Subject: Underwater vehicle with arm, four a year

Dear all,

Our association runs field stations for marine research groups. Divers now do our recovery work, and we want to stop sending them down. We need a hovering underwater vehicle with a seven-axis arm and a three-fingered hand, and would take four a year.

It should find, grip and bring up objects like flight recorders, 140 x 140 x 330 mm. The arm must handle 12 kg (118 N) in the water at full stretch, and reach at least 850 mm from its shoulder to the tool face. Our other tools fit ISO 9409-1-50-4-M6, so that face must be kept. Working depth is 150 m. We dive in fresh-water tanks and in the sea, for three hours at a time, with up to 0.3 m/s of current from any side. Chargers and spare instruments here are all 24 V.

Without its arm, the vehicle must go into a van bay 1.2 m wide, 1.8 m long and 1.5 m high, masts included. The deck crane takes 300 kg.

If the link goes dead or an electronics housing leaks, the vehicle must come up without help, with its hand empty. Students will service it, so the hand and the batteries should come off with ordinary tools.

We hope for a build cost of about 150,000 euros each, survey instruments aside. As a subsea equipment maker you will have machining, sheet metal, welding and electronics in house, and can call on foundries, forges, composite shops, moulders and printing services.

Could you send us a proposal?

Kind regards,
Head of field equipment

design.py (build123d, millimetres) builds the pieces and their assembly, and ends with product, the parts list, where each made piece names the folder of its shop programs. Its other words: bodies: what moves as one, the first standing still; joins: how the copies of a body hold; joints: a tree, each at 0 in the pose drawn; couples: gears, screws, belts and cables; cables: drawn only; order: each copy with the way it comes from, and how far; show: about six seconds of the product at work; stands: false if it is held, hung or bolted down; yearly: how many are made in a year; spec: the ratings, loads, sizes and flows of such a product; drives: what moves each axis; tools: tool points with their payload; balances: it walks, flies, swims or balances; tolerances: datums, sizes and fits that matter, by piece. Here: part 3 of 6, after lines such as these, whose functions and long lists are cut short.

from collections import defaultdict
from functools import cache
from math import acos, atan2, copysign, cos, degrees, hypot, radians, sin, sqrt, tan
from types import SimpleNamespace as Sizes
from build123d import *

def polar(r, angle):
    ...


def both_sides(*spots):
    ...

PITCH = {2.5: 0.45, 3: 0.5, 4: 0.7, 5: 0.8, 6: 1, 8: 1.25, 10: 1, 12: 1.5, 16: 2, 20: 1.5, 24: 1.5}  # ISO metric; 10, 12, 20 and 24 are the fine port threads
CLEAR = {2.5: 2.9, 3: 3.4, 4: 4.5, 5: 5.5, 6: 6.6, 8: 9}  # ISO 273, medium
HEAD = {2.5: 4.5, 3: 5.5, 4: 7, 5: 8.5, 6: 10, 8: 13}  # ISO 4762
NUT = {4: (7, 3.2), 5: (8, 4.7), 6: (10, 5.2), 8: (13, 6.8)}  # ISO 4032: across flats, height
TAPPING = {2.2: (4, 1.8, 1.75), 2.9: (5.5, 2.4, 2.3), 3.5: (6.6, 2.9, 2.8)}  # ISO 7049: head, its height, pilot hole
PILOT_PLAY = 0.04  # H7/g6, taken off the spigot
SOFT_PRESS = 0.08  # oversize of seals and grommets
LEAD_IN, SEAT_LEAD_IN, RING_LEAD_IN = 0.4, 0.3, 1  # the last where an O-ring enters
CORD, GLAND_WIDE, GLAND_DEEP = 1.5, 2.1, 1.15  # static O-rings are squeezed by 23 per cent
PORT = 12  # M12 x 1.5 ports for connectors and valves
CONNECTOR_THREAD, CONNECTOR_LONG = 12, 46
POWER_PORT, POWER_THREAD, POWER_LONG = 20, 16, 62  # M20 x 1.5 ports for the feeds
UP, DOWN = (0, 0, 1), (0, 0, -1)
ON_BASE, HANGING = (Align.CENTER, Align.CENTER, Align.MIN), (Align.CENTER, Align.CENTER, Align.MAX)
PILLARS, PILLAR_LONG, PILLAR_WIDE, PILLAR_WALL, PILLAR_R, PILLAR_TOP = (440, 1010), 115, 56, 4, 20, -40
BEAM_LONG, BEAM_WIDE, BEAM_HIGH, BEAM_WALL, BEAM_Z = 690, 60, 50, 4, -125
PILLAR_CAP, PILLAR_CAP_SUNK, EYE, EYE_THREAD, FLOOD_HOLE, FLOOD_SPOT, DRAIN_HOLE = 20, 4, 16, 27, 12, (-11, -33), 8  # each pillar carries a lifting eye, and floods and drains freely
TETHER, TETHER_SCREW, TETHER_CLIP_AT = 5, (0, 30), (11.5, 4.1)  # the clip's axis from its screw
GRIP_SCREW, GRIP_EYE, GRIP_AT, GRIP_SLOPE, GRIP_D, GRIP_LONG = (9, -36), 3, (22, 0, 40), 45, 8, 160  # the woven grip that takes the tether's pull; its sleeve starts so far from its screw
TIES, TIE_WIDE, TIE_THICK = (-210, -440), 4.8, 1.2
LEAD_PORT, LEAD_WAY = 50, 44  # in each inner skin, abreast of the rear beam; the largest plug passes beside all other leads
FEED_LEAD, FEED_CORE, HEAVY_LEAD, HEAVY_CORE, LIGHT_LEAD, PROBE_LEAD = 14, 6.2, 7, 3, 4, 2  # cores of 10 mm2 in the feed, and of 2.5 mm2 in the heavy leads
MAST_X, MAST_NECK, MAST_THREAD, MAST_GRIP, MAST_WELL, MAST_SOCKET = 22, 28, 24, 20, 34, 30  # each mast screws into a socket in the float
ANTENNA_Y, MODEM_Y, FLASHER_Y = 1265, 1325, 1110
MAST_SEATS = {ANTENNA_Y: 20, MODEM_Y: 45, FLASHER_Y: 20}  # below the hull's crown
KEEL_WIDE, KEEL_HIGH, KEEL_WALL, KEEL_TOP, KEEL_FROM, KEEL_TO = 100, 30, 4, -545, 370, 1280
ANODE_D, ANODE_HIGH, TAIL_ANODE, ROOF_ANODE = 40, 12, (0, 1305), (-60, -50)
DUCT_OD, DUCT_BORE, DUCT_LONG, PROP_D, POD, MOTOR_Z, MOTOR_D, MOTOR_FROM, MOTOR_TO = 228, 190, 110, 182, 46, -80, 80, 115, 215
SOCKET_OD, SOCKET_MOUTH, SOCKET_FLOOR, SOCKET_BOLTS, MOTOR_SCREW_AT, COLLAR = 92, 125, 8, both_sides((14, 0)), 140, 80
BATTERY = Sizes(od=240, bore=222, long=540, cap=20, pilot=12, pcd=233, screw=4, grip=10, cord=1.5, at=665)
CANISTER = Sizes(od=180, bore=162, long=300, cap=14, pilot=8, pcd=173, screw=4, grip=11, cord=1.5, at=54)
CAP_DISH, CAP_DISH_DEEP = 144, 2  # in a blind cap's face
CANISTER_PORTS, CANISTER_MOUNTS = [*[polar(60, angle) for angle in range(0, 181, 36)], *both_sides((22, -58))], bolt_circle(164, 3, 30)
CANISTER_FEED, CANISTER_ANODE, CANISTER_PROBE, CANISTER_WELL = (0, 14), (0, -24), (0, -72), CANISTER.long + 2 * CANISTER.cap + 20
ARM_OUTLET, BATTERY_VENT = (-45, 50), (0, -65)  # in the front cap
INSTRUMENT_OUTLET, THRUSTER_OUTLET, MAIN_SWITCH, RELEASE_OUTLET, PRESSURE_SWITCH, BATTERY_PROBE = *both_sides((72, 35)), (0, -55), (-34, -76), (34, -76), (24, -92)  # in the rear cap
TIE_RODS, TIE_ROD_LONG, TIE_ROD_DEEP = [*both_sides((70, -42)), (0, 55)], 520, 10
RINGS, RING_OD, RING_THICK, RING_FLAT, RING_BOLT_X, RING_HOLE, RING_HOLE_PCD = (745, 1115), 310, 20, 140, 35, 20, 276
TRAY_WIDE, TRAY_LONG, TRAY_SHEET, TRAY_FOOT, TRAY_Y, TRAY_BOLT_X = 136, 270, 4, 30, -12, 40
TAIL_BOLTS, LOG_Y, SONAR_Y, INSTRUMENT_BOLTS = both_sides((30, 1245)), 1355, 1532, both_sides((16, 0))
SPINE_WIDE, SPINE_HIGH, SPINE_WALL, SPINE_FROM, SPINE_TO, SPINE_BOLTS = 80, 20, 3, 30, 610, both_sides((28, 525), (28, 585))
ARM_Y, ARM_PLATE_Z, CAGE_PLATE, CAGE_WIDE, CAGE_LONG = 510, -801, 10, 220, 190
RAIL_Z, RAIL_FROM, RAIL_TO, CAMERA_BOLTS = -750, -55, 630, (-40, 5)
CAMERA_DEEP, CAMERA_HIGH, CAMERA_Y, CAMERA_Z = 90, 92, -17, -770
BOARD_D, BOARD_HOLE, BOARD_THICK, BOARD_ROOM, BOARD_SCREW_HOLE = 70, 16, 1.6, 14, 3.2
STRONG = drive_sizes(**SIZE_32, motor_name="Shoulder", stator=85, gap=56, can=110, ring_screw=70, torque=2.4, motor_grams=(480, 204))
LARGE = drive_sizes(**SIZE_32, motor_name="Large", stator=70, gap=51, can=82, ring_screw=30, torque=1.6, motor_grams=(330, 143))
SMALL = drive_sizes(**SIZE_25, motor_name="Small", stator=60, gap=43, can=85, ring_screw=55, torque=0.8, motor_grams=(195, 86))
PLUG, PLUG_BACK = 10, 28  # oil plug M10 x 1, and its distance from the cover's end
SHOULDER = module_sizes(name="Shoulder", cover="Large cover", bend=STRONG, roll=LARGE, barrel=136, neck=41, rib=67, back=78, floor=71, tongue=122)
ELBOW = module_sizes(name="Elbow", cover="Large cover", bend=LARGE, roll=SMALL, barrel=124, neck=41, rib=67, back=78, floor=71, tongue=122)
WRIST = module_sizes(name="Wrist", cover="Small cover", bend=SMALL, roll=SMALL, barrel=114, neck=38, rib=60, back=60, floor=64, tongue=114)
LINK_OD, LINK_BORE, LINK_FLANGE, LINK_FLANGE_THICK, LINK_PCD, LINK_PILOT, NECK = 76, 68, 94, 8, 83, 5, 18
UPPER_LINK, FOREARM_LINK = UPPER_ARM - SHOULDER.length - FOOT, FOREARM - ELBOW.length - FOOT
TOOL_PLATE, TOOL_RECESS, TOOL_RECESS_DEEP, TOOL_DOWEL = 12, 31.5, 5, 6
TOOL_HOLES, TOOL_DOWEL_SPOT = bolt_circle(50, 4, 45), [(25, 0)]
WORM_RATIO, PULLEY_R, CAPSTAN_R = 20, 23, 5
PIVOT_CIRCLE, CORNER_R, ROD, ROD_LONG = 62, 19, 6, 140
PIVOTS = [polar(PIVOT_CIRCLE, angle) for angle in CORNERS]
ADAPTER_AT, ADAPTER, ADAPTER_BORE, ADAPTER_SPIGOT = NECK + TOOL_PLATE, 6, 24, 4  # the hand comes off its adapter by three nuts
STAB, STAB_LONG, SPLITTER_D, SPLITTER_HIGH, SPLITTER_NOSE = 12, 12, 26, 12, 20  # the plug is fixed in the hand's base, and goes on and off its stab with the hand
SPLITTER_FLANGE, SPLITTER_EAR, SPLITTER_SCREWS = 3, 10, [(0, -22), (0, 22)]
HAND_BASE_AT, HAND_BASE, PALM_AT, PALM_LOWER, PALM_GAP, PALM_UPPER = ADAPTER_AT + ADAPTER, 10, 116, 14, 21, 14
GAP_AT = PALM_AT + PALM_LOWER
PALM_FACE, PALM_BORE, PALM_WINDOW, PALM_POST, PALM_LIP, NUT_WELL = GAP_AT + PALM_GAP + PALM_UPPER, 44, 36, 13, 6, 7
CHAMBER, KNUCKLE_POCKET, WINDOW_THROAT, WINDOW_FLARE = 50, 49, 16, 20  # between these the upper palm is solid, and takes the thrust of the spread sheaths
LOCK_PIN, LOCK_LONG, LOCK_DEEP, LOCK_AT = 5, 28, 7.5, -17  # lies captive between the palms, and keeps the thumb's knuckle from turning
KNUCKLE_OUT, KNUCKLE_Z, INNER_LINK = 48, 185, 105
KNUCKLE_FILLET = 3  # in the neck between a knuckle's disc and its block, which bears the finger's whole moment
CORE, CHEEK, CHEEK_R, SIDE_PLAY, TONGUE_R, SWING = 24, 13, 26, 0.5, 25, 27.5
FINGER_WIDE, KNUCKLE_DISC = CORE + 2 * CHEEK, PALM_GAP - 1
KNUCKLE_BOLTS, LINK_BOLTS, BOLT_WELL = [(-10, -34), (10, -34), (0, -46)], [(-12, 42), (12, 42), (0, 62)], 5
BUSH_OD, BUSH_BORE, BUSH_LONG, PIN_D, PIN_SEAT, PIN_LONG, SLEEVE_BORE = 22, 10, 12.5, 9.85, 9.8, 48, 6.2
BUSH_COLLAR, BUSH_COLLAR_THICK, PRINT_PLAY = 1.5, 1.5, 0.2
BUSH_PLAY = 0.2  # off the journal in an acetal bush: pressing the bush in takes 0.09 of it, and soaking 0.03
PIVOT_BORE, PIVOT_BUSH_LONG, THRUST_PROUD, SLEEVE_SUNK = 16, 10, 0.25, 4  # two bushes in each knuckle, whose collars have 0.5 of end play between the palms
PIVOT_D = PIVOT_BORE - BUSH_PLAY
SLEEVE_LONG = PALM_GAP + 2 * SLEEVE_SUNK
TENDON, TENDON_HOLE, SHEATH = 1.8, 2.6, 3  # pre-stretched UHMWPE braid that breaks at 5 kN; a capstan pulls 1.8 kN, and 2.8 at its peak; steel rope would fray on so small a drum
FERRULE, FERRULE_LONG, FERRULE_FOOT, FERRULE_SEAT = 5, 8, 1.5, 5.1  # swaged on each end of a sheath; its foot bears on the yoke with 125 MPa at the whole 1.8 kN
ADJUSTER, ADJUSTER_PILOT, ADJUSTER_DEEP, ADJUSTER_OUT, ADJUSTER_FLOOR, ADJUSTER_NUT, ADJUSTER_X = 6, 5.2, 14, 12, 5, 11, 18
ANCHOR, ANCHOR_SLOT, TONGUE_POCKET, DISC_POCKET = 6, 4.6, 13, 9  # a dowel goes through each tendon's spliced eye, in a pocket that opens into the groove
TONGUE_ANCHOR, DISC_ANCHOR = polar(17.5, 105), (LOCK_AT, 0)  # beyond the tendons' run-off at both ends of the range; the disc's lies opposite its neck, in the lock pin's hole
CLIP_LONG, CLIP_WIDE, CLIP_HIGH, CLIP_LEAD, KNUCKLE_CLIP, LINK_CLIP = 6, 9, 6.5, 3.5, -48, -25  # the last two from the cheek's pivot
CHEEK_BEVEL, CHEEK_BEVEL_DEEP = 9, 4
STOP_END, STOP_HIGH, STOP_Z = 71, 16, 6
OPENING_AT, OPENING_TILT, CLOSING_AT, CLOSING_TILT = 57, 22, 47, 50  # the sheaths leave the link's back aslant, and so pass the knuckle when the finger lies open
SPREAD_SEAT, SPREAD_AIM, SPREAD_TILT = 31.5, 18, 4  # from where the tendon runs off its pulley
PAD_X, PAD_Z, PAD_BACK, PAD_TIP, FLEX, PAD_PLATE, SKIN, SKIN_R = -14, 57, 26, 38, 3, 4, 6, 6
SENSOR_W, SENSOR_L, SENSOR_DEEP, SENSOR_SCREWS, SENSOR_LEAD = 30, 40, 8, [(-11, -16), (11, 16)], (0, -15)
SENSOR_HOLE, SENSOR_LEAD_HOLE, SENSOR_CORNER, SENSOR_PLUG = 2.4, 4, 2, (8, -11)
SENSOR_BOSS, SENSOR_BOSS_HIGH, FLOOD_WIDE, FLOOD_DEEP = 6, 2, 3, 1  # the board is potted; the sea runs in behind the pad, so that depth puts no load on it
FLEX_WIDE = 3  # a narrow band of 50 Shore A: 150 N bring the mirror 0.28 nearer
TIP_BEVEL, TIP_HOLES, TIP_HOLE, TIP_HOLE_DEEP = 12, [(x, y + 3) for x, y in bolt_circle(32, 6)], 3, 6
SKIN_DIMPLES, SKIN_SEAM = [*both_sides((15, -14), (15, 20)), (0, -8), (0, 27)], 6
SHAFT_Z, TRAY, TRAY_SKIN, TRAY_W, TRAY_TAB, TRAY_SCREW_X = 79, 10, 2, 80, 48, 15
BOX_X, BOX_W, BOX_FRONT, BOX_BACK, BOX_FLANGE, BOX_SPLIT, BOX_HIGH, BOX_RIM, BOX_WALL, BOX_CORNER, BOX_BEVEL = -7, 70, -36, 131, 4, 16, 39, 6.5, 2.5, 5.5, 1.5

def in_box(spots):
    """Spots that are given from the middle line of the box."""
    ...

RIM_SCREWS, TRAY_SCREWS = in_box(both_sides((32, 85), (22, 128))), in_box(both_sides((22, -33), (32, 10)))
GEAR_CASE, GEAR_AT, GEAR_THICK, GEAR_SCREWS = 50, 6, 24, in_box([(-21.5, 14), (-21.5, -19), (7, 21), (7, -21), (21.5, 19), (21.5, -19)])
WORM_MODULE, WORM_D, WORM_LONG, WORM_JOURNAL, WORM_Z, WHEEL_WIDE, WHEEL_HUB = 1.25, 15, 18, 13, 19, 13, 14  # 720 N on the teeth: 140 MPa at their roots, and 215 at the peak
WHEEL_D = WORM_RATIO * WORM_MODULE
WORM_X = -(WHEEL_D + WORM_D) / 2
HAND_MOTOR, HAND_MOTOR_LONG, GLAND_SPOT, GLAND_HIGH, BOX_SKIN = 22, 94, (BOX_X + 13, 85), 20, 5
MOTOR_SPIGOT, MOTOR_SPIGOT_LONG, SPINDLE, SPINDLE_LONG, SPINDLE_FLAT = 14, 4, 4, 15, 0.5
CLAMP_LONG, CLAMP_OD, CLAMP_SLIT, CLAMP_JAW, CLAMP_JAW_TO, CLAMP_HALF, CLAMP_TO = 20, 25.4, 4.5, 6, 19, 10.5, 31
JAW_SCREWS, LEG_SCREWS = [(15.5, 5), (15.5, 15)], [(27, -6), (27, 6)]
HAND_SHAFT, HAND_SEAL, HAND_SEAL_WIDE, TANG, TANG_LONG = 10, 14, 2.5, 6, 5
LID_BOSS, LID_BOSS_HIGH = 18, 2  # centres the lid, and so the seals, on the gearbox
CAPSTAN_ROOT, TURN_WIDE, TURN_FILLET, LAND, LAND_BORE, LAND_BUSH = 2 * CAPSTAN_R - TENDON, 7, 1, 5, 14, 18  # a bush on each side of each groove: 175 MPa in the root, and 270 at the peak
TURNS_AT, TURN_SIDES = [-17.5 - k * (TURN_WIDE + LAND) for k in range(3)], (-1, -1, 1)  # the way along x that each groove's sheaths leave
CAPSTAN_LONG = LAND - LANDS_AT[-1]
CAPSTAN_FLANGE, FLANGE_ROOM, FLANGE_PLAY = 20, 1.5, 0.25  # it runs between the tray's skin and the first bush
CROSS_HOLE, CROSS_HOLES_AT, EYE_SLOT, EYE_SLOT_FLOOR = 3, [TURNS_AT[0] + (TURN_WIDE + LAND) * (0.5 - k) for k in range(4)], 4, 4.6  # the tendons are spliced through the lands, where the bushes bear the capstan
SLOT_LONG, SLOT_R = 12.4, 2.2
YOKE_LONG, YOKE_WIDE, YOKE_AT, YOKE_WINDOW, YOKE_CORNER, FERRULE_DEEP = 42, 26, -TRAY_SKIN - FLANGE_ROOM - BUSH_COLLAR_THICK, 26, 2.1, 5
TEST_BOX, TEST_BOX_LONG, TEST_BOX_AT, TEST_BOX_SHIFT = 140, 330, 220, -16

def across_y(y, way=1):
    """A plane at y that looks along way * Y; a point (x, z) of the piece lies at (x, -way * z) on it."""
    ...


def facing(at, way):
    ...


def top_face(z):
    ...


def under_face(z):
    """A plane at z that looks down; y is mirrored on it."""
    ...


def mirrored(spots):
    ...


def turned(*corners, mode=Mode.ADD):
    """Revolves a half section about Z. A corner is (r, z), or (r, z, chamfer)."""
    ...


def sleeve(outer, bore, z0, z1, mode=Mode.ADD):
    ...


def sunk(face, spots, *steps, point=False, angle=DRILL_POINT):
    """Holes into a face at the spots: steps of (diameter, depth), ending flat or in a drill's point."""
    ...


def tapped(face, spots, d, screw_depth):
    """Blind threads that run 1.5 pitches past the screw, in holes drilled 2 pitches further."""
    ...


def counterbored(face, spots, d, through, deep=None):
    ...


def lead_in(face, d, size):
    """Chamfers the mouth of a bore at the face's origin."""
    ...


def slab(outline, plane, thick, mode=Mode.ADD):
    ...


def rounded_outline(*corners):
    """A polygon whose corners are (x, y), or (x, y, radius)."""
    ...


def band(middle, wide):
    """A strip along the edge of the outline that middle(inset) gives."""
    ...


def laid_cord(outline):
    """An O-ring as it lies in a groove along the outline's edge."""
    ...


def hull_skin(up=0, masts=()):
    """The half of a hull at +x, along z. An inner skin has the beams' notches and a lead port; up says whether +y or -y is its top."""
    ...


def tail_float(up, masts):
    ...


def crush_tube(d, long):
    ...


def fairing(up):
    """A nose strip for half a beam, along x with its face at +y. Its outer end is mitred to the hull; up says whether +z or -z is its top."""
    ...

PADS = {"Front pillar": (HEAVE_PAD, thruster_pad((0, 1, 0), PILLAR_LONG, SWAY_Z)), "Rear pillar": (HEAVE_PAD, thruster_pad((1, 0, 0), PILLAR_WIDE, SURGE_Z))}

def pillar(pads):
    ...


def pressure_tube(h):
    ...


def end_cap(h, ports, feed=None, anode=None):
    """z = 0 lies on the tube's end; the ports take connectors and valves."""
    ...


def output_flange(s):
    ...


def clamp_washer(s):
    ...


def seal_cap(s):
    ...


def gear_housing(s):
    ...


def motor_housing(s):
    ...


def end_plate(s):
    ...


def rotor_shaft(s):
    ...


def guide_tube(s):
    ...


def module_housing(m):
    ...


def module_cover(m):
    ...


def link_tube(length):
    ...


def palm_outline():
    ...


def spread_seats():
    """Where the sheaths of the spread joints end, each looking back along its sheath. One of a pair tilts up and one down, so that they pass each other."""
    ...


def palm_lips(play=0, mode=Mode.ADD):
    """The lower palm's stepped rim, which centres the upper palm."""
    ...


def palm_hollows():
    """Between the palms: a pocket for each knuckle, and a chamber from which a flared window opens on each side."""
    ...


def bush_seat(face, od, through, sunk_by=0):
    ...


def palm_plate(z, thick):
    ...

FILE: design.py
@cache
def make_hand_connector():
    """Bulkhead connector whose stab has ring contacts, so that it needs no clocking."""
    shoulder = ADAPTER + TOOL_RECESS_DEEP
    with BuildPart() as connector:
        turned((0, -CONNECTOR_THREAD), (PORT / 2, -CONNECTOR_THREAD, 0.8), (PORT / 2, 0), (7.5, 0), (7.5, shoulder), (STAB / 2, shoulder), (STAB / 2, shoulder + STAB_LONG, 2), (0, shoulder + STAB_LONG))
        with BuildSketch():
            RegularPolygon(9, 6, major_radius=False)
        extrude(amount=6)
    return connector.part


@cache
def make_hand_plug():
    """Moulded into a splitter for six leads. Its flange lies on the hand's base at z = 0."""
    bore, nose, mouth, floor = STAB / 2 + 0.05, SPLITTER_NOSE / 2, 1 - HAND_BASE, STAB_LONG - HAND_BASE + 0.5
    with BuildPart() as plug:
        with BuildSketch():
            SlotCenterPoint((0, 0), SPLITTER_SCREWS[1], SPLITTER_EAR)
        extrude(amount=SPLITTER_FLANGE)
        turned((0, mouth), (nose, mouth, 1), (nose, 0), (SPLITTER_D / 2, 0), (SPLITTER_D / 2, SPLITTER_HIGH, 2), (0, SPLITTER_HIGH))
        sunk(under_face(mouth), [(0, 0)], (2 * bore, floor - mouth))
        lead_in(under_face(mouth), 2 * bore, RING_LEAD_IN)
        sunk(top_face(SPLITTER_FLANGE), SPLITTER_SCREWS, (CLEAR[3], SPLITTER_FLANGE))
    return plug.part


@cache
def make_hand_base():
    top = top_face(HAND_BASE_AT + HAND_BASE)
    with BuildPart() as base:
        palm_plate(HAND_BASE_AT, HAND_BASE)
        sunk(top, [(0, 0)], (SPLITTER_NOSE + 1, HAND_BASE))
        sunk(top, SPLITTER_SCREWS, (TAPPING[2.9][2], HAND_BASE))
        sunk(top, TOOL_HOLES, (HEAD[6] + 1.5, HAND_BASE))
        with BuildSketch(top_face(HAND_BASE_AT)):
            with Locations(*PIVOTS):
                RegularPolygon(NUT[ROD][0] / 2 + PRINT_PLAY, 6, major_radius=False)
        extrude(amount=NUT[ROD][1] + PRINT_PLAY, mode=Mode.SUBTRACT)
    return base.part


@cache
def make_lower_palm():
    with BuildPart() as palm:
        palm_plate(PALM_AT, PALM_LOWER)
        palm_lips()
        palm_hollows()
        sunk(top_face(GAP_AT), [(0, 0)], (PALM_BORE, PALM_LOWER))
        sunk(top_face(GAP_AT), PIVOTS, (PIVOT_D + PRINT_PLAY, SLEEVE_SUNK))
        sunk(top_face(GAP_AT), [(PIVOT_CIRCLE + LOCK_AT, 0)], (LOCK_PIN + 0.1, LOCK_DEEP))
    return palm.part


@cache
def make_upper_palm():
    with BuildPart() as palm:
        slab(palm_outline(), top_face(PALM_FACE), GAP_AT - PALM_FACE)
        palm_lips(PRINT_PLAY, Mode.SUBTRACT)
        palm_hollows()
        sunk(top_face(PALM_FACE), PIVOTS, (16, NUT_WELL), (CLEAR[ROD], PALM_UPPER))
        sunk(under_face(GAP_AT + PALM_GAP), PIVOTS, (PIVOT_D + PRINT_PLAY, SLEEVE_SUNK))
        for seat in spread_seats().values():
            sunk(seat.offset(ADJUSTER_OUT), [(0, 0)], (ADJUSTER_NUT + 1, ADJUSTER_OUT), (ADJUSTER_PILOT, ADJUSTER_OUT + ADJUSTER_DEEP + 1), (TENDON_HOLE, ADJUSTER_OUT + SPREAD_SEAT))
    return palm.part


def pulley_groove(z):
    turned((PULLEY_R - 1.5, z), (PULLEY_R + 1, z - 2.5), (PULLEY_R + 3, z - 2.5), (PULLEY_R + 3, z + 2.5), (PULLEY_R + 1, z + 2.5), mode=Mode.SUBTRACT)


def anchor_seats(spots, pocket, z, thick):
    """Holes for the anchor dowels through a pulley whose groove is at z, and pockets for the tendons' eyes."""
    sunk(top_face(z + thick / 2), spots, (ANCHOR + PRINT_PLAY, thick))
    sunk(top_face(z + ANCHOR_SLOT / 2), spots, (pocket, ANCHOR_SLOT))

@cache
def make_knuckle_core():
    z0, top, near, far = GAP_AT + SIDE_PLAY, KNUCKLE_Z - SWING, KNUCKLE_OUT - CHEEK_R, KNUCKLE_OUT + CHEEK_R
    step, groove_at, groove_d = top - z0 - KNUCKLE_DISC, z0 + (KNUCKLE_DISC - ANCHOR_SLOT) / 2, 2 * PULLEY_R - TENDON
    with BuildPart() as core:
        with BuildSketch(top_face(z0)) as plan:
            Circle(PULLEY_R + 0.5)
            Rectangle(far, CORE, align=(Align.MIN, Align.CENTER))
            fillet(plan.vertices().filter_by_position(Axis.X, 0, near), KNUCKLE_FILLET)
        extrude(amount=top - z0)
        with BuildSketch(Plane.XZ):  # the disc lies under the upper palm, and rises from its edge to the block in one radius
            SlotCenterPoint((-PULLEY_R, top), (CORNER_R, top), 2 * step)
        extrude(amount=KNUCKLE_POCKET / 2, both=True, mode=Mode.SUBTRACT)
        for face in (top_face(z0 + KNUCKLE_DISC), under_face(z0)):
            bush_seat(face, BUSH_OD, KNUCKLE_DISC, -THRUST_PROUD)
        sleeve(groove_d + 2 * TENDON_HOLE, groove_d, groove_at, groove_at + ANCHOR_SLOT, Mode.SUBTRACT)  # both spread tendons run through the neck, side by side
        sunk(across_y(-CORE / 2, -1), [(KNUCKLE_OUT + x, KNUCKLE_Z + z) for x, z in KNUCKLE_BOLTS], (CLEAR[4], CORE))
        sunk(under_face(z0), [(KNUCKLE_OUT + side * ADJUSTER_X, 0) for side in (-1, 1)], (ADJUSTER_PILOT, ADJUSTER_DEEP + 1), (TENDON_HOLE, top - z0))
        with BuildSketch(top_face(groove_at)):
            SlotCenterPoint((-PULLEY_R, 0), DISC_ANCHOR, DISC_POCKET)
        extrude(amount=ANCHOR_SLOT, mode=Mode.SUBTRACT)
        sunk(top_face(z0 + KNUCKLE_DISC), [DISC_ANCHOR], (LOCK_PIN + 0.1, KNUCKLE_DISC))
    return core.part


def cheek(long, bolts, bevelled=False):
    """Side plate of a fork, round about its pivot at the origin and running toward -y. Its inner face is at z = 0."""
    with BuildPart() as plate:
        with BuildSketch():
            Circle(CHEEK_R)
            Rectangle(2 * CHEEK_R, long, align=(Align.CENTER, Align.MAX))
        extrude(amount=CHEEK)
        if bevelled:
            slab(rounded_outline((-long, CHEEK - CHEEK_BEVEL_DEEP), (CHEEK_BEVEL - long, CHEEK), (-long, CHEEK)), Plane.YZ.offset(-CHEEK_R), 2 * CHEEK_R, Mode.SUBTRACT)
        bush_seat(under_face(0), BUSH_OD, CHEEK, SIDE_PLAY)
        with Locations((0, -SWING, 0)):
            Box(2 * CHEEK_R, 2 * SWING, SIDE_PLAY, align=(Align.CENTER, Align.MIN, Align.MIN), mode=Mode.SUBTRACT)
        sunk(top_face(CHEEK), bolts, (CLEAR[4], CHEEK))
        with BuildSketch(top_face(CHEEK)):
            with Locations(*bolts):
                RegularPolygon(NUT[4][0] / 2 + 0.2, 6, major_radius=False)
        extrude(amount=-BOLT_WELL, mode=Mode.SUBTRACT)
    return plate.part


@cache
def make_lead_clip():
    """Its foot is at x = 0; the lead runs along z, and snaps in from +x."""
    with BuildPart() as clip:
        with BuildSketch():
            Rectangle(CLIP_HIGH, CLIP_WIDE, align=(Align.MIN, Align.CENTER))
            with Locations((CLIP_LEAD, 0)):
                Circle((LIGHT_LEAD + PRINT_PLAY) / 2, mode=Mode.SUBTRACT)
                Rectangle(CLIP_HIGH, 0.8 * LIGHT_LEAD, align=(Align.MIN, Align.CENTER), mode=Mode.SUBTRACT)
        extrude(amount=CLIP_LONG / 2, both=True)
    return clip.part


def finger_tongue():
    """The pulley at the root of a link. The link runs toward +y, its back is at +x, and it turns about Z."""
    with BuildSketch() as tongue:
        Circle(TONGUE_R)
        Rectangle(2 * TONGUE_R - 10, SWING, align=(Align.CENTER, Align.MIN))
    slab(tongue.sketch, top_face(-CORE / 2), CORE)
    pulley_groove(0)
    with BuildSketch() as mouths:  # where the cable enters the link
        Rectangle(4 * TONGUE_R, PULLEY_R + 2.5, align=(Align.CENTER, Align.MIN))
        Circle(PULLEY_R + 2, mode=Mode.SUBTRACT)
    slab(mouths.sketch, top_face(-2.5), 5, Mode.SUBTRACT)
    sunk(top_face(CORE / 2), [(0, 0)], (PIN_SEAT, CORE))
    anchor_seats([TONGUE_ANCHOR], TONGUE_POCKET, 0, CORE)


# The outer joint's sheaths end in a stop on the inner link's back, each in the middle of a ramp of its own
OPENING_SEAT = facing((CHEEK_R + STOP_HIGH / 2, OPENING_AT, STOP_Z), polar(1, OPENING_TILT - 90))
CLOSING_SEAT = facing((CHEEK_R + STOP_HIGH / 2, CLOSING_AT, -STOP_Z), polar(1, CLOSING_TILT - 90))
CLOSING_TANGENT = Vector(polar(PULLEY_R, 180 + CLOSING_TILT)) + Vector(0, INNER_LINK)


@cache
def make_inner_link():
    with BuildPart() as link:
        finger_tongue()
        with Locations((0, SWING)):
            Box(2 * CHEEK_R, INNER_LINK - 2 * SWING, CORE, align=(Align.CENTER, Align.MIN, Align.CENTER))
        for y, tilt, side in ((OPENING_AT, OPENING_TILT, 1), (CLOSING_AT, CLOSING_TILT, -1)):  # the two halves of the stop
            rise, crest = STOP_HIGH / 2 * tan(radians(tilt)), CHEEK_R + STOP_HIGH
            slab(rounded_outline((CHEEK_R, y - rise), (crest, y + rise), (crest, STOP_END), (CHEEK_R, STOP_END)), Plane.XY, side * CORE / 2)
        sunk(OPENING_SEAT, [(0, 0)], (ADJUSTER_PILOT, ADJUSTER_DEEP + 3))
        sunk(CLOSING_SEAT, [(0, 0)], (ADJUSTER_PILOT, ADJUSTER_DEEP + 2))
        start = CLOSING_SEAT.offset(-ADJUSTER_DEEP).origin
        sunk(facing(start, start - CLOSING_TANGENT), [(0, 0)], (TENDON_HOLE, (start - CLOSING_TANGENT).length))  # the closing cable crosses to the pulley's front
        sunk(top_face(CORE / 2), LINK_BOLTS, (CLEAR[4], CORE))
    return link.part


def pad_outline(inset=0, back=PAD_BACK):
    half = FINGER_WIDE / 2 - inset
    return rounded_outline((-half, inset - back, 7.5 - inset), (half, inset - back, 7.5 - inset), (half, PAD_TIP - inset, half - 3), (-half, PAD_TIP - inset, half - 3))


PAD = Plane((PAD_X, PAD_Z, 0), x_dir=(0, 0, 1), z_dir=(-1, 0, 0))  # the fingertip's inner face


@cache
def make_outer_link():
    with BuildPart() as link:
        finger_tongue()
        with BuildSketch() as case:
            add(pad_outline(back=PAD_Z))
            split(bisect_by=Plane.XZ.offset(PAD_Z - SWING), keep=Keep.BOTTOM)
            chamfer(case.vertices().group_by(Axis.Y)[0], TIP_BEVEL)
        slab(case.sketch, PAD, PAD_X - CHEEK_R)
        sunk(PAD.offset(PAD_X - CHEEK_R).reverse(), mirrored(TIP_HOLES), (TIP_HOLE, TIP_HOLE_DEEP))
        slab(sensor_outline(1), PAD, -SENSOR_DEEP - SENSOR_BOSS_HIGH, Mode.SUBTRACT)
        with Locations(PAD.offset(-SENSOR_DEEP)):
            with Locations(*SENSOR_SCREWS):
                Cylinder(SENSOR_BOSS / 2, SENSOR_BOSS_HIGH, align=HANGING)
        with Locations(PAD):
            Box(FINGER_WIDE, FLOOD_WIDE, FLOOD_DEEP, align=HANGING, mode=Mode.SUBTRACT)
        sunk(PAD.offset(-SENSOR_DEEP), SENSOR_SCREWS, (TAPPING[2.2][2], 7))
        sunk(PAD, [SENSOR_LEAD], (SENSOR_LEAD_HOLE, CHEEK_R - PAD_X))
    return link.part


def sensor_outline(outset=0):
    with BuildSketch() as outline:
        RectangleRounded(SENSOR_W + 2 * outset, SENSOR_L + 2 * outset, SENSOR_CORNER + outset)
    return outline.sketch


@cache
def make_sensor_board():
    with BuildPart() as board:
        slab(sensor_outline(), Plane.XY, BOARD_THICK)
        sunk(top_face(BOARD_THICK), SENSOR_SCREWS, (SENSOR_HOLE, BOARD_THICK))
        sunk(top_face(BOARD_THICK), [SENSOR_LEAD], (SENSOR_LEAD_HOLE, BOARD_THICK))
    return board.part


@cache
def make_potting():
    """Fills the sensor's pocket round the board, up to the flood grooves. z = 0 is the fingertip's inner face."""
    head, high, _ = TAPPING[2.2]
    with BuildPart() as potting:
        slab(sensor_outline(1), top_face(-FLOOD_DEEP), FLOOD_DEEP - SENSOR_DEEP - SENSOR_BOSS_HIGH)
        slab(sensor_outline(), top_face(-SENSOR_DEEP), BOARD_THICK, Mode.SUBTRACT)
        sunk(top_face(-SENSOR_DEEP), SENSOR_SCREWS, (SENSOR_BOSS, SENSOR_BOSS_HIGH))
        sunk(top_face(BOARD_THICK + high - SENSOR_DEEP), SENSOR_SCREWS, (head, high))
    return potting.part


@cache
def make_flexible_ring():
    with BuildPart() as ring:
        slab(sensor_outline(1 + FLEX_WIDE), Plane.XY, FLEX)
        slab(sensor_outline(1), Plane.XY, FLEX, Mode.SUBTRACT)
    return ring.part


@cache
def make_pad_plate():
    with BuildPart() as plate:
        slab(pad_outline(3.05), Plane.XY, PAD_PLATE)
    return plate.part


@cache
def make_fingertip_skin():
    with BuildPart() as skin:
        slab(pad_outline(), Plane.XY, PAD_PLATE + SKIN)
        fillet(skin.edges().group_by(Axis.Z)[-1], SKIN_R)
        slab(pad_outline(3), Plane.XY, PAD_PLATE, Mode.SUBTRACT)
        sunk(top_face(PAD_PLATE + SKIN), SKIN_DIMPLES, (4, 2))
        with Locations((0, SKIN_SEAM, PAD_PLATE + SKIN)):
            Box(FINGER_WIDE, 1, 0.6, align=HANGING, mode=Mode.SUBTRACT)
    return skin.part


@cache
def make_mirror():
    with BuildPart() as glass:
        sleeve(18, 0, -1, 0)
    return glass.part


def collared_bush(od, bore, long):
    """The part that turns in it keeps its collar in the seat."""
    r, collar = od / 2 + 0.04, od / 2 + BUSH_COLLAR
    with BuildPart() as bush:
        turned((bore / 2, 0, LEAD_IN), (collar, 0, LEAD_IN), (collar, BUSH_COLLAR_THICK), (r, BUSH_COLLAR_THICK), (r, long, LEAD_IN), (bore / 2, long, LEAD_IN))
    return bush.part


@cache
def make_cable_adjuster():
    """Barrel adjuster with its lock nut; the sheath's ferrule stands in its mouth."""
    r, lock, mouth, bore = ADJUSTER / 2, ADJUSTER_NUT / 2, FERRULE_SEAT / 2, TENDON / 2 + 0.2
    with BuildPart() as adjuster:
        turned((bore, -ADJUSTER_DEEP), (r, -ADJUSTER_DEEP, 0.6), (r, 0), (lock, 0), (lock, 3), (r, 3), (r, 4), (4, 4), (4, ADJUSTER_OUT, 0.6), (mouth, ADJUSTER_OUT), (mouth, ADJUSTER_FLOOR), (bore, ADJUSTER_FLOOR))
    return adjuster.part


@cache
def make_sheath_ferrule():
    bore = TENDON / 2 + 0.2
    with BuildPart() as ferrule:
        turned((bore, 0), (FERRULE / 2, 0, 0.1), (FERRULE / 2, FERRULE_LONG, LEAD_IN), (SHEATH / 2, FERRULE_LONG), (SHEATH / 2, FERRULE_FOOT), (bore, FERRULE_FOOT))
    return ferrule.part


@cache
def make_finger_pin():
    with BuildPart() as pin:
        turned((0, 0), (PIN_D / 2, 0, 0.6), (PIN_D / 2, PIN_LONG, 0.6), (0, PIN_LONG))
    return pin.part


@cache
def make_spread_sleeve():
    with BuildPart() as pivot:
        turned((SLEEVE_BORE / 2, 0), (PIVOT_D / 2, 0, LEAD_IN), (PIVOT_D / 2, SLEEVE_LONG, LEAD_IN), (SLEEVE_BORE / 2, SLEEVE_LONG))
    return pivot.part


@cache
def make_threaded_rod(long):
    with BuildPart() as rod:
        turned((0, -long), (ROD / 2, -long, 0.5), (ROD / 2, 0, 0.5), (0, 0))
    return rod.part


# ---------------------------------------------------------------- Hand: drives
def box_outline(inset=0, back=BOX_BACK):
    with BuildSketch() as outline:
        with Locations((BOX_X, (BOX_FRONT + back) / 2)):
            RectangleRounded(BOX_W - 2 * inset, back - BOX_FRONT - 2 * inset, max(BOX_CORNER + BOX_RIM + BOX_WALL - inset, 1) if inset else 4)
    return outline.sketch


def motor_room():
    with BuildSketch() as outline:
        with Locations((BOX_X, (GEAR_CASE / 2 + BOX_BACK - BOX_RIM - BOX_WALL) / 2)):
            RectangleRounded(BOX_W - 2 * (BOX_RIM + BOX_WALL), BOX_BACK - BOX_RIM - BOX_WALL - GEAR_CASE / 2, BOX_CORNER)
    return outline.sketch


def yoke_block(play=0, mode=Mode.ADD):
    with Locations((0, 0, YOKE_AT)):
        Box(YOKE_LONG + play, YOKE_WIDE + play, CAPSTAN_LONG + YOKE_AT, align=HANGING, mode=mode)


def yoke_seat(turn, pull):
    """The floor of a ferrule's seat, looking along the sheath. pull is 1 for the tendon that the capstan winds in as it turns about +z, and -1 for the other."""
    side = TURN_SIDES[turn]
    return facing((side * (YOKE_LONG / 2 - FERRULE_DEEP), pull * side * CAPSTAN_R, TURNS_AT[turn]), (side, 0, 0))


@cache
def make_capstan_yoke():
    """A closed frame: its webs carry the capstan beside each groove, and its sides take the thrust of the sheaths."""
    with BuildPart() as yoke:
        yoke_block()
        with BuildSketch(Plane.XZ):
            with Locations(*[(0, z - BUSH_COLLAR_THICK / 2) for z in TURNS_AT]):
                RectangleRounded(YOKE_WINDOW, TURN_WIDE + BUSH_COLLAR_THICK, YOKE_CORNER)
        extrude(amount=YOKE_WIDE / 2, both=True, mode=Mode.SUBTRACT)
        sunk(top_face(YOKE_AT), [(0, 0)], (BUSH_OD, YOKE_AT - TURNS_AT[0]), (LAND_BUSH, CAPSTAN_LONG))
        for seat in (yoke_seat(turn, pull) for turn in range(len(TURNS_AT)) for pull in (-1, 1)):
            sunk(seat.offset(FERRULE_DEEP), [(0, 0)], (FERRULE_SEAT, FERRULE_DEEP), (TENDON_HOLE, (YOKE_LONG - YOKE_WINDOW) / 2 + 1))
    return yoke.part


@cache
def make_drive_tray():
    front, back, rim = SHAFT_Z - PALM_AT, SHAFT_Z - HAND_BASE_AT, BOX_SPLIT - BOX_FLANGE
    with BuildPart() as tray:
        with Locations((BOX_X, front, -TRAY)):
            Box(TRAY_W, back - front, TRAY + rim, align=(Align.CENTER, Align.MIN, Align.MIN))
            Box(TRAY_TAB, PALM_LOWER, TRAY, align=(Align.CENTER, Align.MAX, Align.MIN))
        slab(box_outline(BOX_RIM - 0.5), Plane.XY, rim, Mode.SUBTRACT)
        yoke_block(2 * PRINT_PLAY, Mode.SUBTRACT)
        sunk(under_face(YOKE_AT), [(0, 0)], (BUSH_OD + 2 * (BUSH_COLLAR + PRINT_PLAY), BUSH_COLLAR_THICK + FLANGE_ROOM), (PIVOT_BORE + 1, -YOKE_AT))
        sunk(Plane.XY, tray_fixings(), (7.5, 4), (3.9, TRAY))
        sunk(top_face(rim), TRAY_SCREWS, (TAPPING[2.9][2], 11))
    return tray.part


def tray_fixings():
    return in_box(both_sides((TRAY_SCREW_X, SHAFT_Z - PALM_AT - PALM_LOWER / 2), (TRAY_SCREW_X, SHAFT_Z - HAND_BASE_AT - HAND_BASE / 2)))


@cache
def make_drive_box():
    face = under_face(BOX_SPLIT)
    with BuildPart() as box:
        slab(box_outline(), top_face(BOX_SPLIT), BOX_FLANGE)
        slab(box_outline(BOX_RIM), top_face(BOX_SPLIT), BOX_HIGH - BOX_SPLIT)
        chamfer(box.edges().group_by(Axis.Z)[-1], BOX_BEVEL)
        slab(box_outline(BOX_RIM + BOX_WALL), top_face(BOX_SPLIT), GEAR_AT + GEAR_THICK - BOX_SPLIT, Mode.SUBTRACT)
        slab(motor_room(), top_face(BOX_SPLIT), BOX_HIGH - BOX_SPLIT - BOX_SKIN, Mode.SUBTRACT)
        slab(band(lambda by: box_outline(BOX_RIM + 0.5 + by), GLAND_WIDE), top_face(BOX_SPLIT), GLAND_DEEP, Mode.SUBTRACT)
        sunk(face, mirrored(RIM_SCREWS + TRAY_SCREWS), (CLEAR[3], BOX_FLANGE))
        tapped(under_face(GEAR_AT + GEAR_THICK), mirrored(GEAR_SCREWS), 3, 5)
        sunk(top_face(BOX_HIGH), [GLAND_SPOT], (PLUG, BOX_SKIN))
    return box.part


@cache
def make_drive_lid():
    face = top_face(BOX_SPLIT)
    with BuildPart() as lid:
        slab(box_outline(), face, -BOX_FLANGE)
        slab(box_outline(BOX_RIM), face, -BOX_SPLIT)
        slab(box_outline(BOX_RIM + BOX_WALL), face, GEAR_AT - BOX_SPLIT, Mode.SUBTRACT)
        slab(motor_room(), face, BOX_SKIN - BOX_SPLIT, Mode.SUBTRACT)
        sleeve(LID_BOSS - PILOT_PLAY, 0, GEAR_AT, GEAR_AT + LID_BOSS_HIGH)
        sunk(under_face(0), [(0, 0)], (HAND_SEAL, 2 * HAND_SEAL_WIDE), (HAND_SHAFT + 0.5, GEAR_AT + LID_BOSS_HIGH))  # the sea presses the seals against the shoulder
        lead_in(under_face(0), HAND_SEAL, SEAT_LEAD_IN)
        sunk(face, RIM_SCREWS, (3, BOX_FLANGE))
        sunk(face, TRAY_SCREWS, (CLEAR[3], BOX_FLANGE))
    return lid.part


@cache
def make_drive_box_seal():
    return laid_cord(box_outline(BOX_RIM + 0.5))


def key_flat(mode):
    with Locations((HAND_SHAFT / 2 - 1, 0, GEAR_AT + 6)):
        Box(2, HAND_SHAFT if mode is Mode.SUBTRACT else 5.9, GEAR_THICK - 7, align=(Align.MIN, Align.CENTER, Align.MIN), mode=mode)


@cache
def make_drive_shaft():
    with BuildPart() as shaft:
        turned((0, -TANG_LONG), (HAND_SHAFT / 2, -TANG_LONG, LEAD_IN), (HAND_SHAFT / 2, GEAR_AT + GEAR_THICK - 1, LEAD_IN), (0, GEAR_AT + GEAR_THICK - 1))
        key_flat(Mode.SUBTRACT)
        with Locations(*both_sides((TANG / 2 + 2, 0))):
            Box(4, HAND_SHAFT, TANG_LONG, align=HANGING, mode=Mode.SUBTRACT)
    return shaft.part


@cache
def make_capstan():
    head, land, flange = PIVOT_D / 2, (LAND_BORE - BUSH_PLAY) / 2, CAPSTAN_FLANGE / 2
    over, under = -TRAY_SKIN - FLANGE_PLAY, -TRAY_SKIN - FLANGE_ROOM + FLANGE_PLAY
    with BuildPart() as capstan:
        turned((0, -CAPSTAN_LONG), (land, -CAPSTAN_LONG, LEAD_IN), (land, TURNS_AT[0]), (head, TURNS_AT[0]), (head, under), (flange, under), (flange, over), (head, over), (head, -SIDE_PLAY, LEAD_IN), (0, -SIDE_PLAY))
        with BuildSketch(Plane.XZ):
            with Locations(*[(CAPSTAN_ROOT / 2, z) for z in TURNS_AT]):
                RectangleRounded(flange, TURN_WIDE, TURN_FILLET, align=(Align.MIN, Align.CENTER))
        revolve(axis=Axis.Z, mode=Mode.SUBTRACT)
        with BuildSketch():
            RectangleRounded(TANG + 0.1, SLOT_LONG, SLOT_R)
        extrude(amount=-TANG_LONG - 0.2, mode=Mode.SUBTRACT)
        for way in (-1, 1):  # the eyes lie in these slots, under the bushes
            with BuildSketch(Plane((way * EYE_SLOT_FLOOR, 0, CROSS_HOLES_AT[0]), x_dir=DOWN, z_dir=(way, 0, 0))):
                with Locations((CAPSTAN_LONG / 2 - 1, 0)):
                    SlotCenterToCenter(CAPSTAN_LONG, EYE_SLOT)
            extrude(amount=head, mode=Mode.SUBTRACT)
        for z in CROSS_HOLES_AT:
            sunk(facing((head, 0, z), (1, 0, 0)), [(0, 0)], (CROSS_HOLE, 2 * head))
    return capstan.part


WORM = Plane((WORM_X, GEAR_CASE / 2, WORM_Z), x_dir=(1, 0, 0), z_dir=(0, 1, 0))  # the motor's face, z toward the motor
JAW_FACE = across_y(-CLAMP_SLIT / 2 - CLAMP_JAW, -1)


def worm_form(play=0):
    """The worm at its pitch diameter, between the journals on its ends; the teeth are left out."""
    near, far, end, core = (WORM_LONG - GEAR_CASE) / 2 + play, -(WORM_LONG + GEAR_CASE) / 2 - play, MOTOR_SPIGOT_LONG - GEAR_CASE - play, WORM_JOURNAL / 2 + play
    with BuildPart() as form:
        turned((0, end), (core, end), (core, far), (WORM_D / 2 + play, far), (WORM_D / 2 + play, near), (core, near), (core, play - MOTOR_SPIGOT_LONG - 0.1), (0, play - MOTOR_SPIGOT_LONG - 0.1))
    return form.part


@cache
def make_worm_case():
    hub, rim, half, top = WHEEL_HUB / 2 + 0.05, WHEEL_D / 2 + 0.3, WHEEL_WIDE / 2 + 0.1, GEAR_AT + GEAR_THICK
    with BuildPart() as case:
        with BuildSketch(top_face(GEAR_AT)):
            with Locations((BOX_X, 0)):
                RectangleRounded(GEAR_CASE, GEAR_CASE, BOX_CORNER)
        extrude(amount=GEAR_THICK)
        turned((0, GEAR_AT), (hub, GEAR_AT), (hub, WORM_Z - half), (rim, WORM_Z - half), (rim, WORM_Z + half), (hub, WORM_Z + half), (hub, top), (0, top), mode=Mode.SUBTRACT)
        add(WORM * worm_form(0.1), mode=Mode.SUBTRACT)
        sunk(WORM, [(0, 0)], (MOTOR_SPIGOT + PILOT_PLAY, MOTOR_SPIGOT_LONG + 0.1))
        sunk(WORM, LEG_SCREWS, (3, 7))
        sunk(under_face(GEAR_AT), [(0, 0)], (LID_BOSS, LID_BOSS_HIGH + 0.3))
        lead_in(under_face(GEAR_AT), LID_BOSS, LEAD_IN)
        counterbored(under_face(GEAR_AT), mirrored(GEAR_SCREWS), 3, GEAR_THICK, 4)
    return case.part


@cache
def make_worm_wheel():
    bore, start, end = (HAND_SHAFT + PILOT_PLAY) / 2, GEAR_AT + LID_BOSS_HIGH + 0.5, GEAR_AT + GEAR_THICK - 1
    hub, rim, half = WHEEL_HUB / 2, WHEEL_D / 2 - 0.1, WHEEL_WIDE / 2
    with BuildPart() as wheel:
        turned((bore, start), (hub, start), (hub, WORM_Z - half), (rim, WORM_Z - half), (rim, WORM_Z + half), (hub, WORM_Z + half), (hub, end), (bore, end))
        key_flat(Mode.ADD)
    return wheel.part


@cache
def make_worm():
    with BuildPart() as worm:
        add(worm_form())
        with BuildSketch():
            Circle((SPINDLE + PILOT_PLAY) / 2)
            split(bisect_by=Plane.YZ.offset(SPINDLE / 2 - SPINDLE_FLAT), keep=Keep.BOTTOM)
        extrude(amount=-SPINDLE_LONG - 1, mode=Mode.SUBTRACT)
    return worm.part


@cache
def make_hand_motor():
    r, spigot, bore = HAND_MOTOR / 2, MOTOR_SPIGOT / 2, SPINDLE / 2 + 0.03
    with BuildPart() as motor:
        turned((bore, -MOTOR_SPIGOT_LONG), (spigot, -MOTOR_SPIGOT_LONG, SEAT_LEAD_IN), (spigot, 0), (r, 0, SEAT_LEAD_IN), (r, 28, 0.5), (r - 0.5, 28), (r - 0.5, 29), (r, 29), (r, HAND_MOTOR_LONG, 0.5), (0, HAND_MOTOR_LONG),
               (0, 10), (bore, 10))
    return motor.part


@cache
def make_hand_motor_shaft():
    with BuildPart() as shaft:
        turned((0, -SPINDLE_LONG), (SPINDLE / 2, -SPINDLE_LONG, 0.3), (SPINDLE / 2, 9.9), (0, 9.9))
        with Locations((SPINDLE / 2 - SPINDLE_FLAT, 0, -MOTOR_SPIGOT_LONG)):
            Box(SPINDLE, SPINDLE, SPINDLE_LONG, align=(Align.MIN, Align.CENTER, Align.MAX), mode=Mode.SUBTRACT)
    return shaft.part


@cache
def make_motor_clamp():
    """A slit collar on the gearhead, which takes the motor's torque and weight to the gearbox."""
    slit, jaw, leg = CLAMP_SLIT / 2, -CLAMP_SLIT / 2 - CLAMP_JAW, CLAMP_JAW_TO + CLAMP_SLIT
    with BuildPart() as clamp:
        with BuildSketch() as outline:
            Circle(CLAMP_OD / 2)
            Polygon((0, jaw), (CLAMP_JAW_TO, jaw), (CLAMP_JAW_TO, -slit), (0, -slit), align=None)
            Polygon((0, slit), (leg, slit), (leg, -CLAMP_HALF), (CLAMP_TO, -CLAMP_HALF), (CLAMP_TO, CLAMP_HALF), (0, CLAMP_HALF), align=None)
            Rectangle(leg, CLAMP_SLIT, align=(Align.MIN, Align.CENTER), mode=Mode.SUBTRACT)
            Circle((HAND_MOTOR + PILOT_PLAY) / 2, mode=Mode.SUBTRACT)
            for root in ((leg, slit), (polar(CLAMP_OD / 2, -40)), (polar(CLAMP_OD / 2, 56))):
                fillet(outline.vertices().sort_by_distance((*root, 0))[0], slit)
        extrude(amount=CLAMP_LONG)
        sunk(JAW_FACE, JAW_SCREWS, (CLEAR[3], CLAMP_JAW + 1), (3, CLAMP_HALF - jaw))
        sunk(top_face(CLAMP_LONG), LEG_SCREWS, (CLEAR[3], CLAMP_LONG))
    return clamp.part


@cache
def make_shaft_ring():
    with BuildPart() as ring:
        sleeve(HAND_SEAL + SOFT_PRESS, HAND_SHAFT, 0, HAND_SEAL_WIDE)
    return ring.part


@cache
def make_potted_gland():
    with BuildPart() as gland:
        turned((2.1, -BOX_SKIN), (PLUG / 2, -BOX_SKIN, 0.5), (PLUG / 2, 0), (9, 0), (9, 8, 2), (5.5, 8), (4, GLAND_HIGH), (2.1, GLAND_HIGH))
    return gland.part


@cache
def make_test_box():
    with BuildPart() as box:
        Box(TEST_BOX, TEST_BOX, TEST_BOX_LONG, align=ON_BASE)
    return box.part


# ---------------------------------------------------------------- Pieces that come in several sizes
@cache
def make_outer_skin():
    return hull_skin()


@cache
def make_port_inner_skin():
    return hull_skin(1, (ANTENNA_Y,))


@cache
def make_starboard_inner_skin():
    return hull_skin(-1, (FLASHER_Y, MODEM_Y))


@cache
def make_port_tail_float():
    return tail_float(1, (ANTENNA_Y,))


@cache
def make_starboard_tail_float():
    return tail_float(-1, (FLASHER_Y, MODEM_Y))


@cache
def make_right_fairing():
    return fairing(1)


@cache
def make_left_fairing():
    return fairing(-1)


@cache
def make_front_pillar():
    return pillar(PADS["Front pillar"])


@cache
def make_rear_pillar():
    return pillar(PADS["Rear pillar"])


@cache
def make_beam_crush_tube():
    return crush_tube(8, BEAM_WIDE)


@cache
def make_long_pillar_crush_tube():
    return crush_tube(8, PILLAR_LONG)


@cache
def make_short_pillar_crush_tube():
    return crush_tube(8, PILLAR_WIDE)


@cache
def make_large_keel_crush_tube():
    return crush_tube(8, KEEL_HIGH)


@cache
def make_small_keel_crush_tube():
    return crush_tube(6, KEEL_HIGH)


@cache
def make_spine_crush_tube():
    return crush_tube(6, SPINE_HIGH)


@cache
def make_battery_tube():
    return pressure_tube(BATTERY)


@cache
def make_battery_front_cap():
    return end_cap(BATTERY, [ARM_OUTLET, BATTERY_VENT])


@cache
def make_battery_rear_cap():
    with BuildPart() as cap:
        add(end_cap(BATTERY, [INSTRUMENT_OUTLET, MAIN_SWITCH, RELEASE_OUTLET, PRESSURE_SWITCH], THRUSTER_OUTLET, (0, 0)))
        tapped(under_face(-BATTERY.pilot), mirrored(TIE_RODS), 6, TIE_ROD_DEEP)
    return cap.part


@cache
def make_canister_tube():
    return pressure_tube(CANISTER)


@cache
def make_blind_cap():
    r, face = CAP_DISH / 2, CANISTER.cap
    with BuildPart() as cap:
        add(end_cap(CANISTER, [(0, 0)]))
        with Locations(under_face(face)):
            Cone(r, r - CAP_DISH_DEEP, CAP_DISH_DEEP, align=ON_BASE, mode=Mode.SUBTRACT)
    return cap.part


@cache
def make_connector_cap():
    h = CANISTER
    with BuildPart() as cap:
        add(end_cap(h, CANISTER_PORTS, CANISTER_FEED, CANISTER_ANODE))
        tapped(top_face(h.cap), CANISTER_MOUNTS, 5, 7)
        tapped(under_face(-h.pilot), both_sides((TRAY_BOLT_X, TRAY_FOOT / 2 - TRAY_Y + 4)), 4, 7)
    return cap.part


@cache
def make_large_output_flange():
    return output_flange(LARGE)


@cache
def make_small_output_flange():
    return output_flange(SMALL)


@cache
def make_large_clamp_washer():
    return clamp_washer(LARGE)


@cache
def make_small_clamp_washer():
    return clamp_washer(SMALL)


@cache
def make_large_seal_cap():
    return seal_cap(LARGE)


@cache
def make_small_seal_cap():
    return seal_cap(SMALL)


@cache
def make_large_gear_housing():
    return gear_housing(LARGE)


@cache
def make_small_gear_housing():
    return gear_housing(SMALL)


@cache
def make_shoulder_motor_housing():
    return motor_housing(STRONG)


@cache
def make_large_motor_housing():
    return motor_housing(LARGE)


@cache
def make_small_motor_housing():
    return motor_housing(SMALL)


@cache
def make_shoulder_end_plate():
    return end_plate(STRONG)


@cache
def make_large_end_plate():
    return end_plate(LARGE)


@cache
def make_small_end_plate():
    return end_plate(SMALL)


@cache
def make_large_rotor_shaft():
    return rotor_shaft(LARGE)


@cache
def make_small_rotor_shaft():
    return rotor_shaft(SMALL)


@cache
def make_large_guide_tube():
    return guide_tube(LARGE)

@cache
def make_small_guide_tube():
    return guide_tube(SMALL)


@cache
def make_shoulder_housing():
    return module_housing(SHOULDER)


@cache
def make_elbow_housing():
    return module_housing(ELBOW)


@cache
def make_wrist_housing():
    return module_housing(WRIST)


@cache
def make_large_cover():
    return module_cover(SHOULDER)


@cache
def make_small_cover():
    return module_cover(WRIST)


@cache
def make_neck():
    return link_tube(NECK)


@cache
def make_upper_link():
    return link_tube(UPPER_LINK)


@cache
def make_forearm_link():
    return link_tube(FOREARM_LINK)


@cache
def make_knuckle_cheek():
    return cheek(KNUCKLE_Z - GAP_AT - SIDE_PLAY, KNUCKLE_BOLTS)


@cache
def make_link_cheek():
    return cheek(INNER_LINK - SWING, [(x, y - INNER_LINK) for x, y in LINK_BOLTS], bevelled=True)


@cache
def make_bush():
    return collared_bush(BUSH_OD, BUSH_BORE, BUSH_LONG)


@cache
def make_pivot_bush():
    return collared_bush(BUSH_OD, PIVOT_BORE, PIVOT_BUSH_LONG)


@cache
def make_capstan_bush():
    return collared_bush(LAND_BUSH, LAND_BORE, LAND)


# ---------------------------------------------------------------- Pieces: material and finish, or what is bought
ALUMINIUM, STAINLESS = "aluminium 6061-T6", "stainless steel 316"
BLACK, SILVER, WHITE, YELLOW = "#1c1e22 anodised aluminium", "aluminium", "white plastic", "#e8e020 plastic"
PIECES = {}


def made(material, finish, *names, folder=None):
    for name in names:
        PIECES[name] = {"folder": folder or name.lower().replace(" ", "_"), "material": material, "finish": finish}


def bought(name, what, material, finish, grams=None, **more):
    PIECES[name] = {"bought": what, "material": material, "finish": finish, **({"grams": grams} if grams else {}), **more}
    return name


def thread(male, d, start, end):
    return {"male": male, "d": d, "pitch": PITCH[d], "from": list(start), "to": list(end)}


def cap_screw(d, length):
    return bought(f"Screw M{d}x{length}", f"ISO4762 M{d}x{length}", STAINLESS, "stainless steel")


def tapping_screw(d, length):
    return bought(f"Tapping screw {d}x{length}", f"TAPPING {d}x{length}", STAINLESS, "stainless steel")


def set_screw(d, length):
    return bought(f"Set screw M{d}x{length}", f"ISO4026 M{d}x{length}", STAINLESS, "stainless steel")


def nut(d):
    return bought(f"Nut M{d}", f"ISO4032 M{d}", STAINLESS, "stainless steel")


def dowel(d, length):
    return bought(f"Dowel {d}x{length}", f"ISO2338 {d}x{length}", STAINLESS, "stainless steel")


def hardened_dowel(d, length):
    return bought(f"Hardened dowel {d}x{length}", f"hardened dowel pin {d} m6 x {length}, steel, ISO 8734", "hardened steel", "ground steel")


def o_ring(bore, cord=CORD):
    return bought(f"O ring {bore}x{cord}", f"ORING {bore}x{cord}", "rubber NBR", "black rubber")


bought("Wet connector", "wet-mate bulkhead connector M12x1.5 with O-ring and keyed plug, 2 poles of 20 A and 6 signal poles", "stainless steel and neoprene", "black rubber", 55,
       threads=[thread(True, PORT, (0, 0, 0), (0, 0, -CONNECTOR_THREAD))])
bought("Power connector", "wet-mate bulkhead connector M20x1.5 with O-ring and keyed plug, 2 poles of 100 A and 4 signal poles", "stainless steel and neoprene", "black rubber", 170,
       threads=[thread(True, POWER_PORT, (0, 0, 0), (0, 0, -POWER_THREAD))])

made("ABS", YELLOW, "Outer skin", "Port inner skin", "Starboard inner skin", "Right fairing", "Left fairing")
made("foam", "#e8dca0 plastic", "Nose float", "Middle float", "Port tail float", "Starboard tail float")
made(ALUMINIUM, SILVER, "Beam", "Front pillar", "Rear pillar", "Keel", "Bulkhead", "Thruster socket", "Sway collar", "Battery ring", "Side rod", "Canister tube", "Connector cap", "Cage roof", "Arm plate", "Hoop")
made(ALUMINIUM, SILVER, "Pillar cap", "Mast socket")
made(ALUMINIUM, SILVER, "Beam crush tube", "Long pillar crush tube", "Short pillar crush tube", "Large keel crush tube", "Small keel crush tube")
made(ALUMINIUM, BLACK, "Battery tube", "Battery front cap", "Battery rear cap", "Spine", "Spine crush tube")
made(ALUMINIUM, "#3a62e0 anodised aluminium", "Blind cap")
made("aluminium 5052-H32", SILVER, "Sway fork", "Tail bracket", "Electronics tray")
made("aluminium 6063-T6", SILVER, "Post", "Rail")
made("HDPE", "light grey plastic", "Skid")
made("mild steel S235", "zinc steel", "Drop weight")
bought("Hull grommet", f"split cable grommet {LEAD_PORT} x {LEAD_WAY}", "rubber EPDM", "black rubber", 4)
bought("Lifting eye", "lifting eye bolt DIN580 M16, 700 kg", STAINLESS, "stainless steel", 280, threads=[thread(True, EYE, (0, 0, 0), (0, 0, -EYE_THREAD))])
bought("Tether clip", f"rubber-lined P-clip {TETHER} x 12 for M5", "stainless steel and EPDM", "stainless steel", 4)
bought("Tether grip", f"woven cable grip for 4 to 6 mm, {GRIP_LONG} long, with an eye for M8, 2 kN", STAINLESS, "stainless steel", 30)
for name in ("Front cable tie", "Rear cable tie"):
    bought(name, f"cable tie {TIE_WIDE} x 370", "nylon", "black plastic", 2, flexible=True)
bought("Trim weight", "coated lead trim weight 1 kg with two M6 inserts", "lead", "dark grey paint", 1000, threads=[thread(False, 6, (x, 0, 0), (x, 0, 12)) for x in (-RING_BOLT_X, RING_BOLT_X)])
bought("Ballast release", "potted electro-permanent release magnet 24 V, 400 N, with back-up cell, CAN watchdog and 120 ohm terminator, 500 m", "polyurethane and stainless steel", "black plastic", 300,
       threads=[thread(False, 6, (x, 0, 0), (x, 0, 12)) for x in (-RING_BOLT_X, RING_BOLT_X)])
bought("Anode", f"zinc disc anode {ANODE_D} x {ANODE_HIGH} with a steel insert, for M6", "zinc", "zinc steel", 95)
bought("Vent valve", "pressure relief and vacuum test valve M12x1.5 with O-ring, 0.7 bar", STAINLESS, "stainless steel", 35, threads=[thread(True, PORT, (0, 0, 0), (0, 0, -CONNECTOR_THREAD))])
bought("Strap", "worm-drive band clamp 300 x 14, stainless", STAINLESS, "stainless steel", 130)
THRUSTER = "ducted brushless thruster 24 V 300 W (18 to 30 V), 130 N, 180 mm propeller, built-in CAN controller"
bought("Thruster", THRUSTER, "aluminium and plastic", "black plastic", 4100, threads=[thread(False, 6, (-MOTOR_SCREW_AT, side * MOTOR_D / 2, MOTOR_Z), (-MOTOR_SCREW_AT, side * (MOTOR_D / 2 - 12), MOTOR_Z)) for side in (-1, 1)])
bought("Propeller", THRUSTER, "nylon", "#2a2c30 plastic", 200)
INSTRUMENT_THREADS = [thread(False, 6, (x, y, 0), (x, y, -12)) for x, y in INSTRUMENT_BOLTS]
bought("Doppler log", "Doppler velocity log 600 kHz with depth gauge, 24 V 4 W, 500 m", "aluminium and polyurethane", "black plastic", 4300, threads=INSTRUMENT_THREADS)
bought("Sonar", "profiling sonar 24 V 5 W, 500 m", "aluminium and polyurethane", "black plastic", 1900, threads=INSTRUMENT_THREADS)
bought("Compensator", "spring-loaded oil compensator 0.5 l, 0.5 bar, NBR diaphragm", "acetal", "black plastic", 1000, threads=INSTRUMENT_THREADS)
bought("Camera", "stereo camera 24 V 5 W in a 300 m housing", "acetal and glass", WHITE, 2300,
       threads=[thread(False, 5, (way * CAGE_WIDE / 2, y - CAMERA_Y, RAIL_Z - CAMERA_Z), (way * (CAGE_WIDE / 2 - 12), y - CAMERA_Y, RAIL_Z - CAMERA_Z)) for way in (-1, 1) for y in CAMERA_BOLTS])
for name, y, what, material, finish, grams in (("Antenna", ANTENNA_Y, "potted satellite and radio antenna, 500 m", "polyurethane", "black plastic", 900),
                                               ("Acoustic modem", MODEM_Y, "acoustic modem and positioning transponder 24 V 10 W", "aluminium and polyurethane", "black plastic", 1200),
                                               ("Flasher", FLASHER_Y, "recovery flasher 24 V 1 W, 500 m", "acetal", "#30343a plastic", 350)):
    bought(name, f"{what}, M24x1.5 mount", material, finish, grams, threads=[thread(True, MAST_THREAD, (0, 0, -MAST_SEATS[y]), (0, 0, -MAST_SEATS[y] - MAST_GRIP))])
bought("Battery pack", "lithium-ion pack 25.9 V 550 Wh 40 A with protection, fuse and thermistor, three bushed holes and screw terminals", "cells in a plastic case", "blue plastic", 5200)
bought("Tie rod", f"ROD M{ROD}x{TIE_ROD_LONG}", STAINLESS, "stainless steel")
bought("Feed plug", "keyed two-pole plug and socket 30 A on a self-adhesive base", "nylon and brass", "yellow plastic", 8)
bought("Switch unit", "cased battery isolator 24 V 150 A with outlet fuses of 80, 20, 5 and 1 A, leak input, terminals for a pressure switch, and CAN", "plastic and copper", "black plastic", 800)
bought("Main switch", "pressure-proof rotary switch M12x1.5 with O-ring, 24 V 5 A", ALUMINIUM, "red paint", 35, threads=[thread(True, PORT, (0, 0, 0), (0, 0, -CONNECTOR_THREAD))])
bought("Pressure switch", "pressure switch M12x1.5 with O-ring, closes at 0.5 bar against a sealed reference, 500 m", STAINLESS, "stainless steel", 40, threads=[thread(True, PORT, (0, 0, 0), (0, 0, -CONNECTOR_THREAD))])
bought("Leak probe", "self-adhesive leak probe, sponge tip", "sponge and FR4", "blue plastic", 0.5)
bought("Fuse block", "six-way fuse block 32 V 100 A with five 15 A fuses, return bar, and CAN junction with leak input and 120 ohm terminator", "plastic and copper", "black plastic", 180)
bought("Brake chopper", "shunt regulator 27 V 150 W with its resistor and 4700 uF", "aluminium", "dark grey paint", 250)
bought("Computer", "cased single-board computer with CAN, switchable 120 ohm terminator, Ethernet and leak input, 24 V 10 W", "aluminium", "dark grey paint", 380)
bought("Converter", "fused DC converter 24 V 300 W", "aluminium", "aluminium", 420)
bought("Contactor", "DC contactor 24 V 80 A with CAN input, settable watchdog with hold input, off-delay, and fuse", "plastic and copper", "black plastic", 330)
bought("Attitude unit", "attitude and heading unit 24 V 1 W", "aluminium", "orange paint", 120)
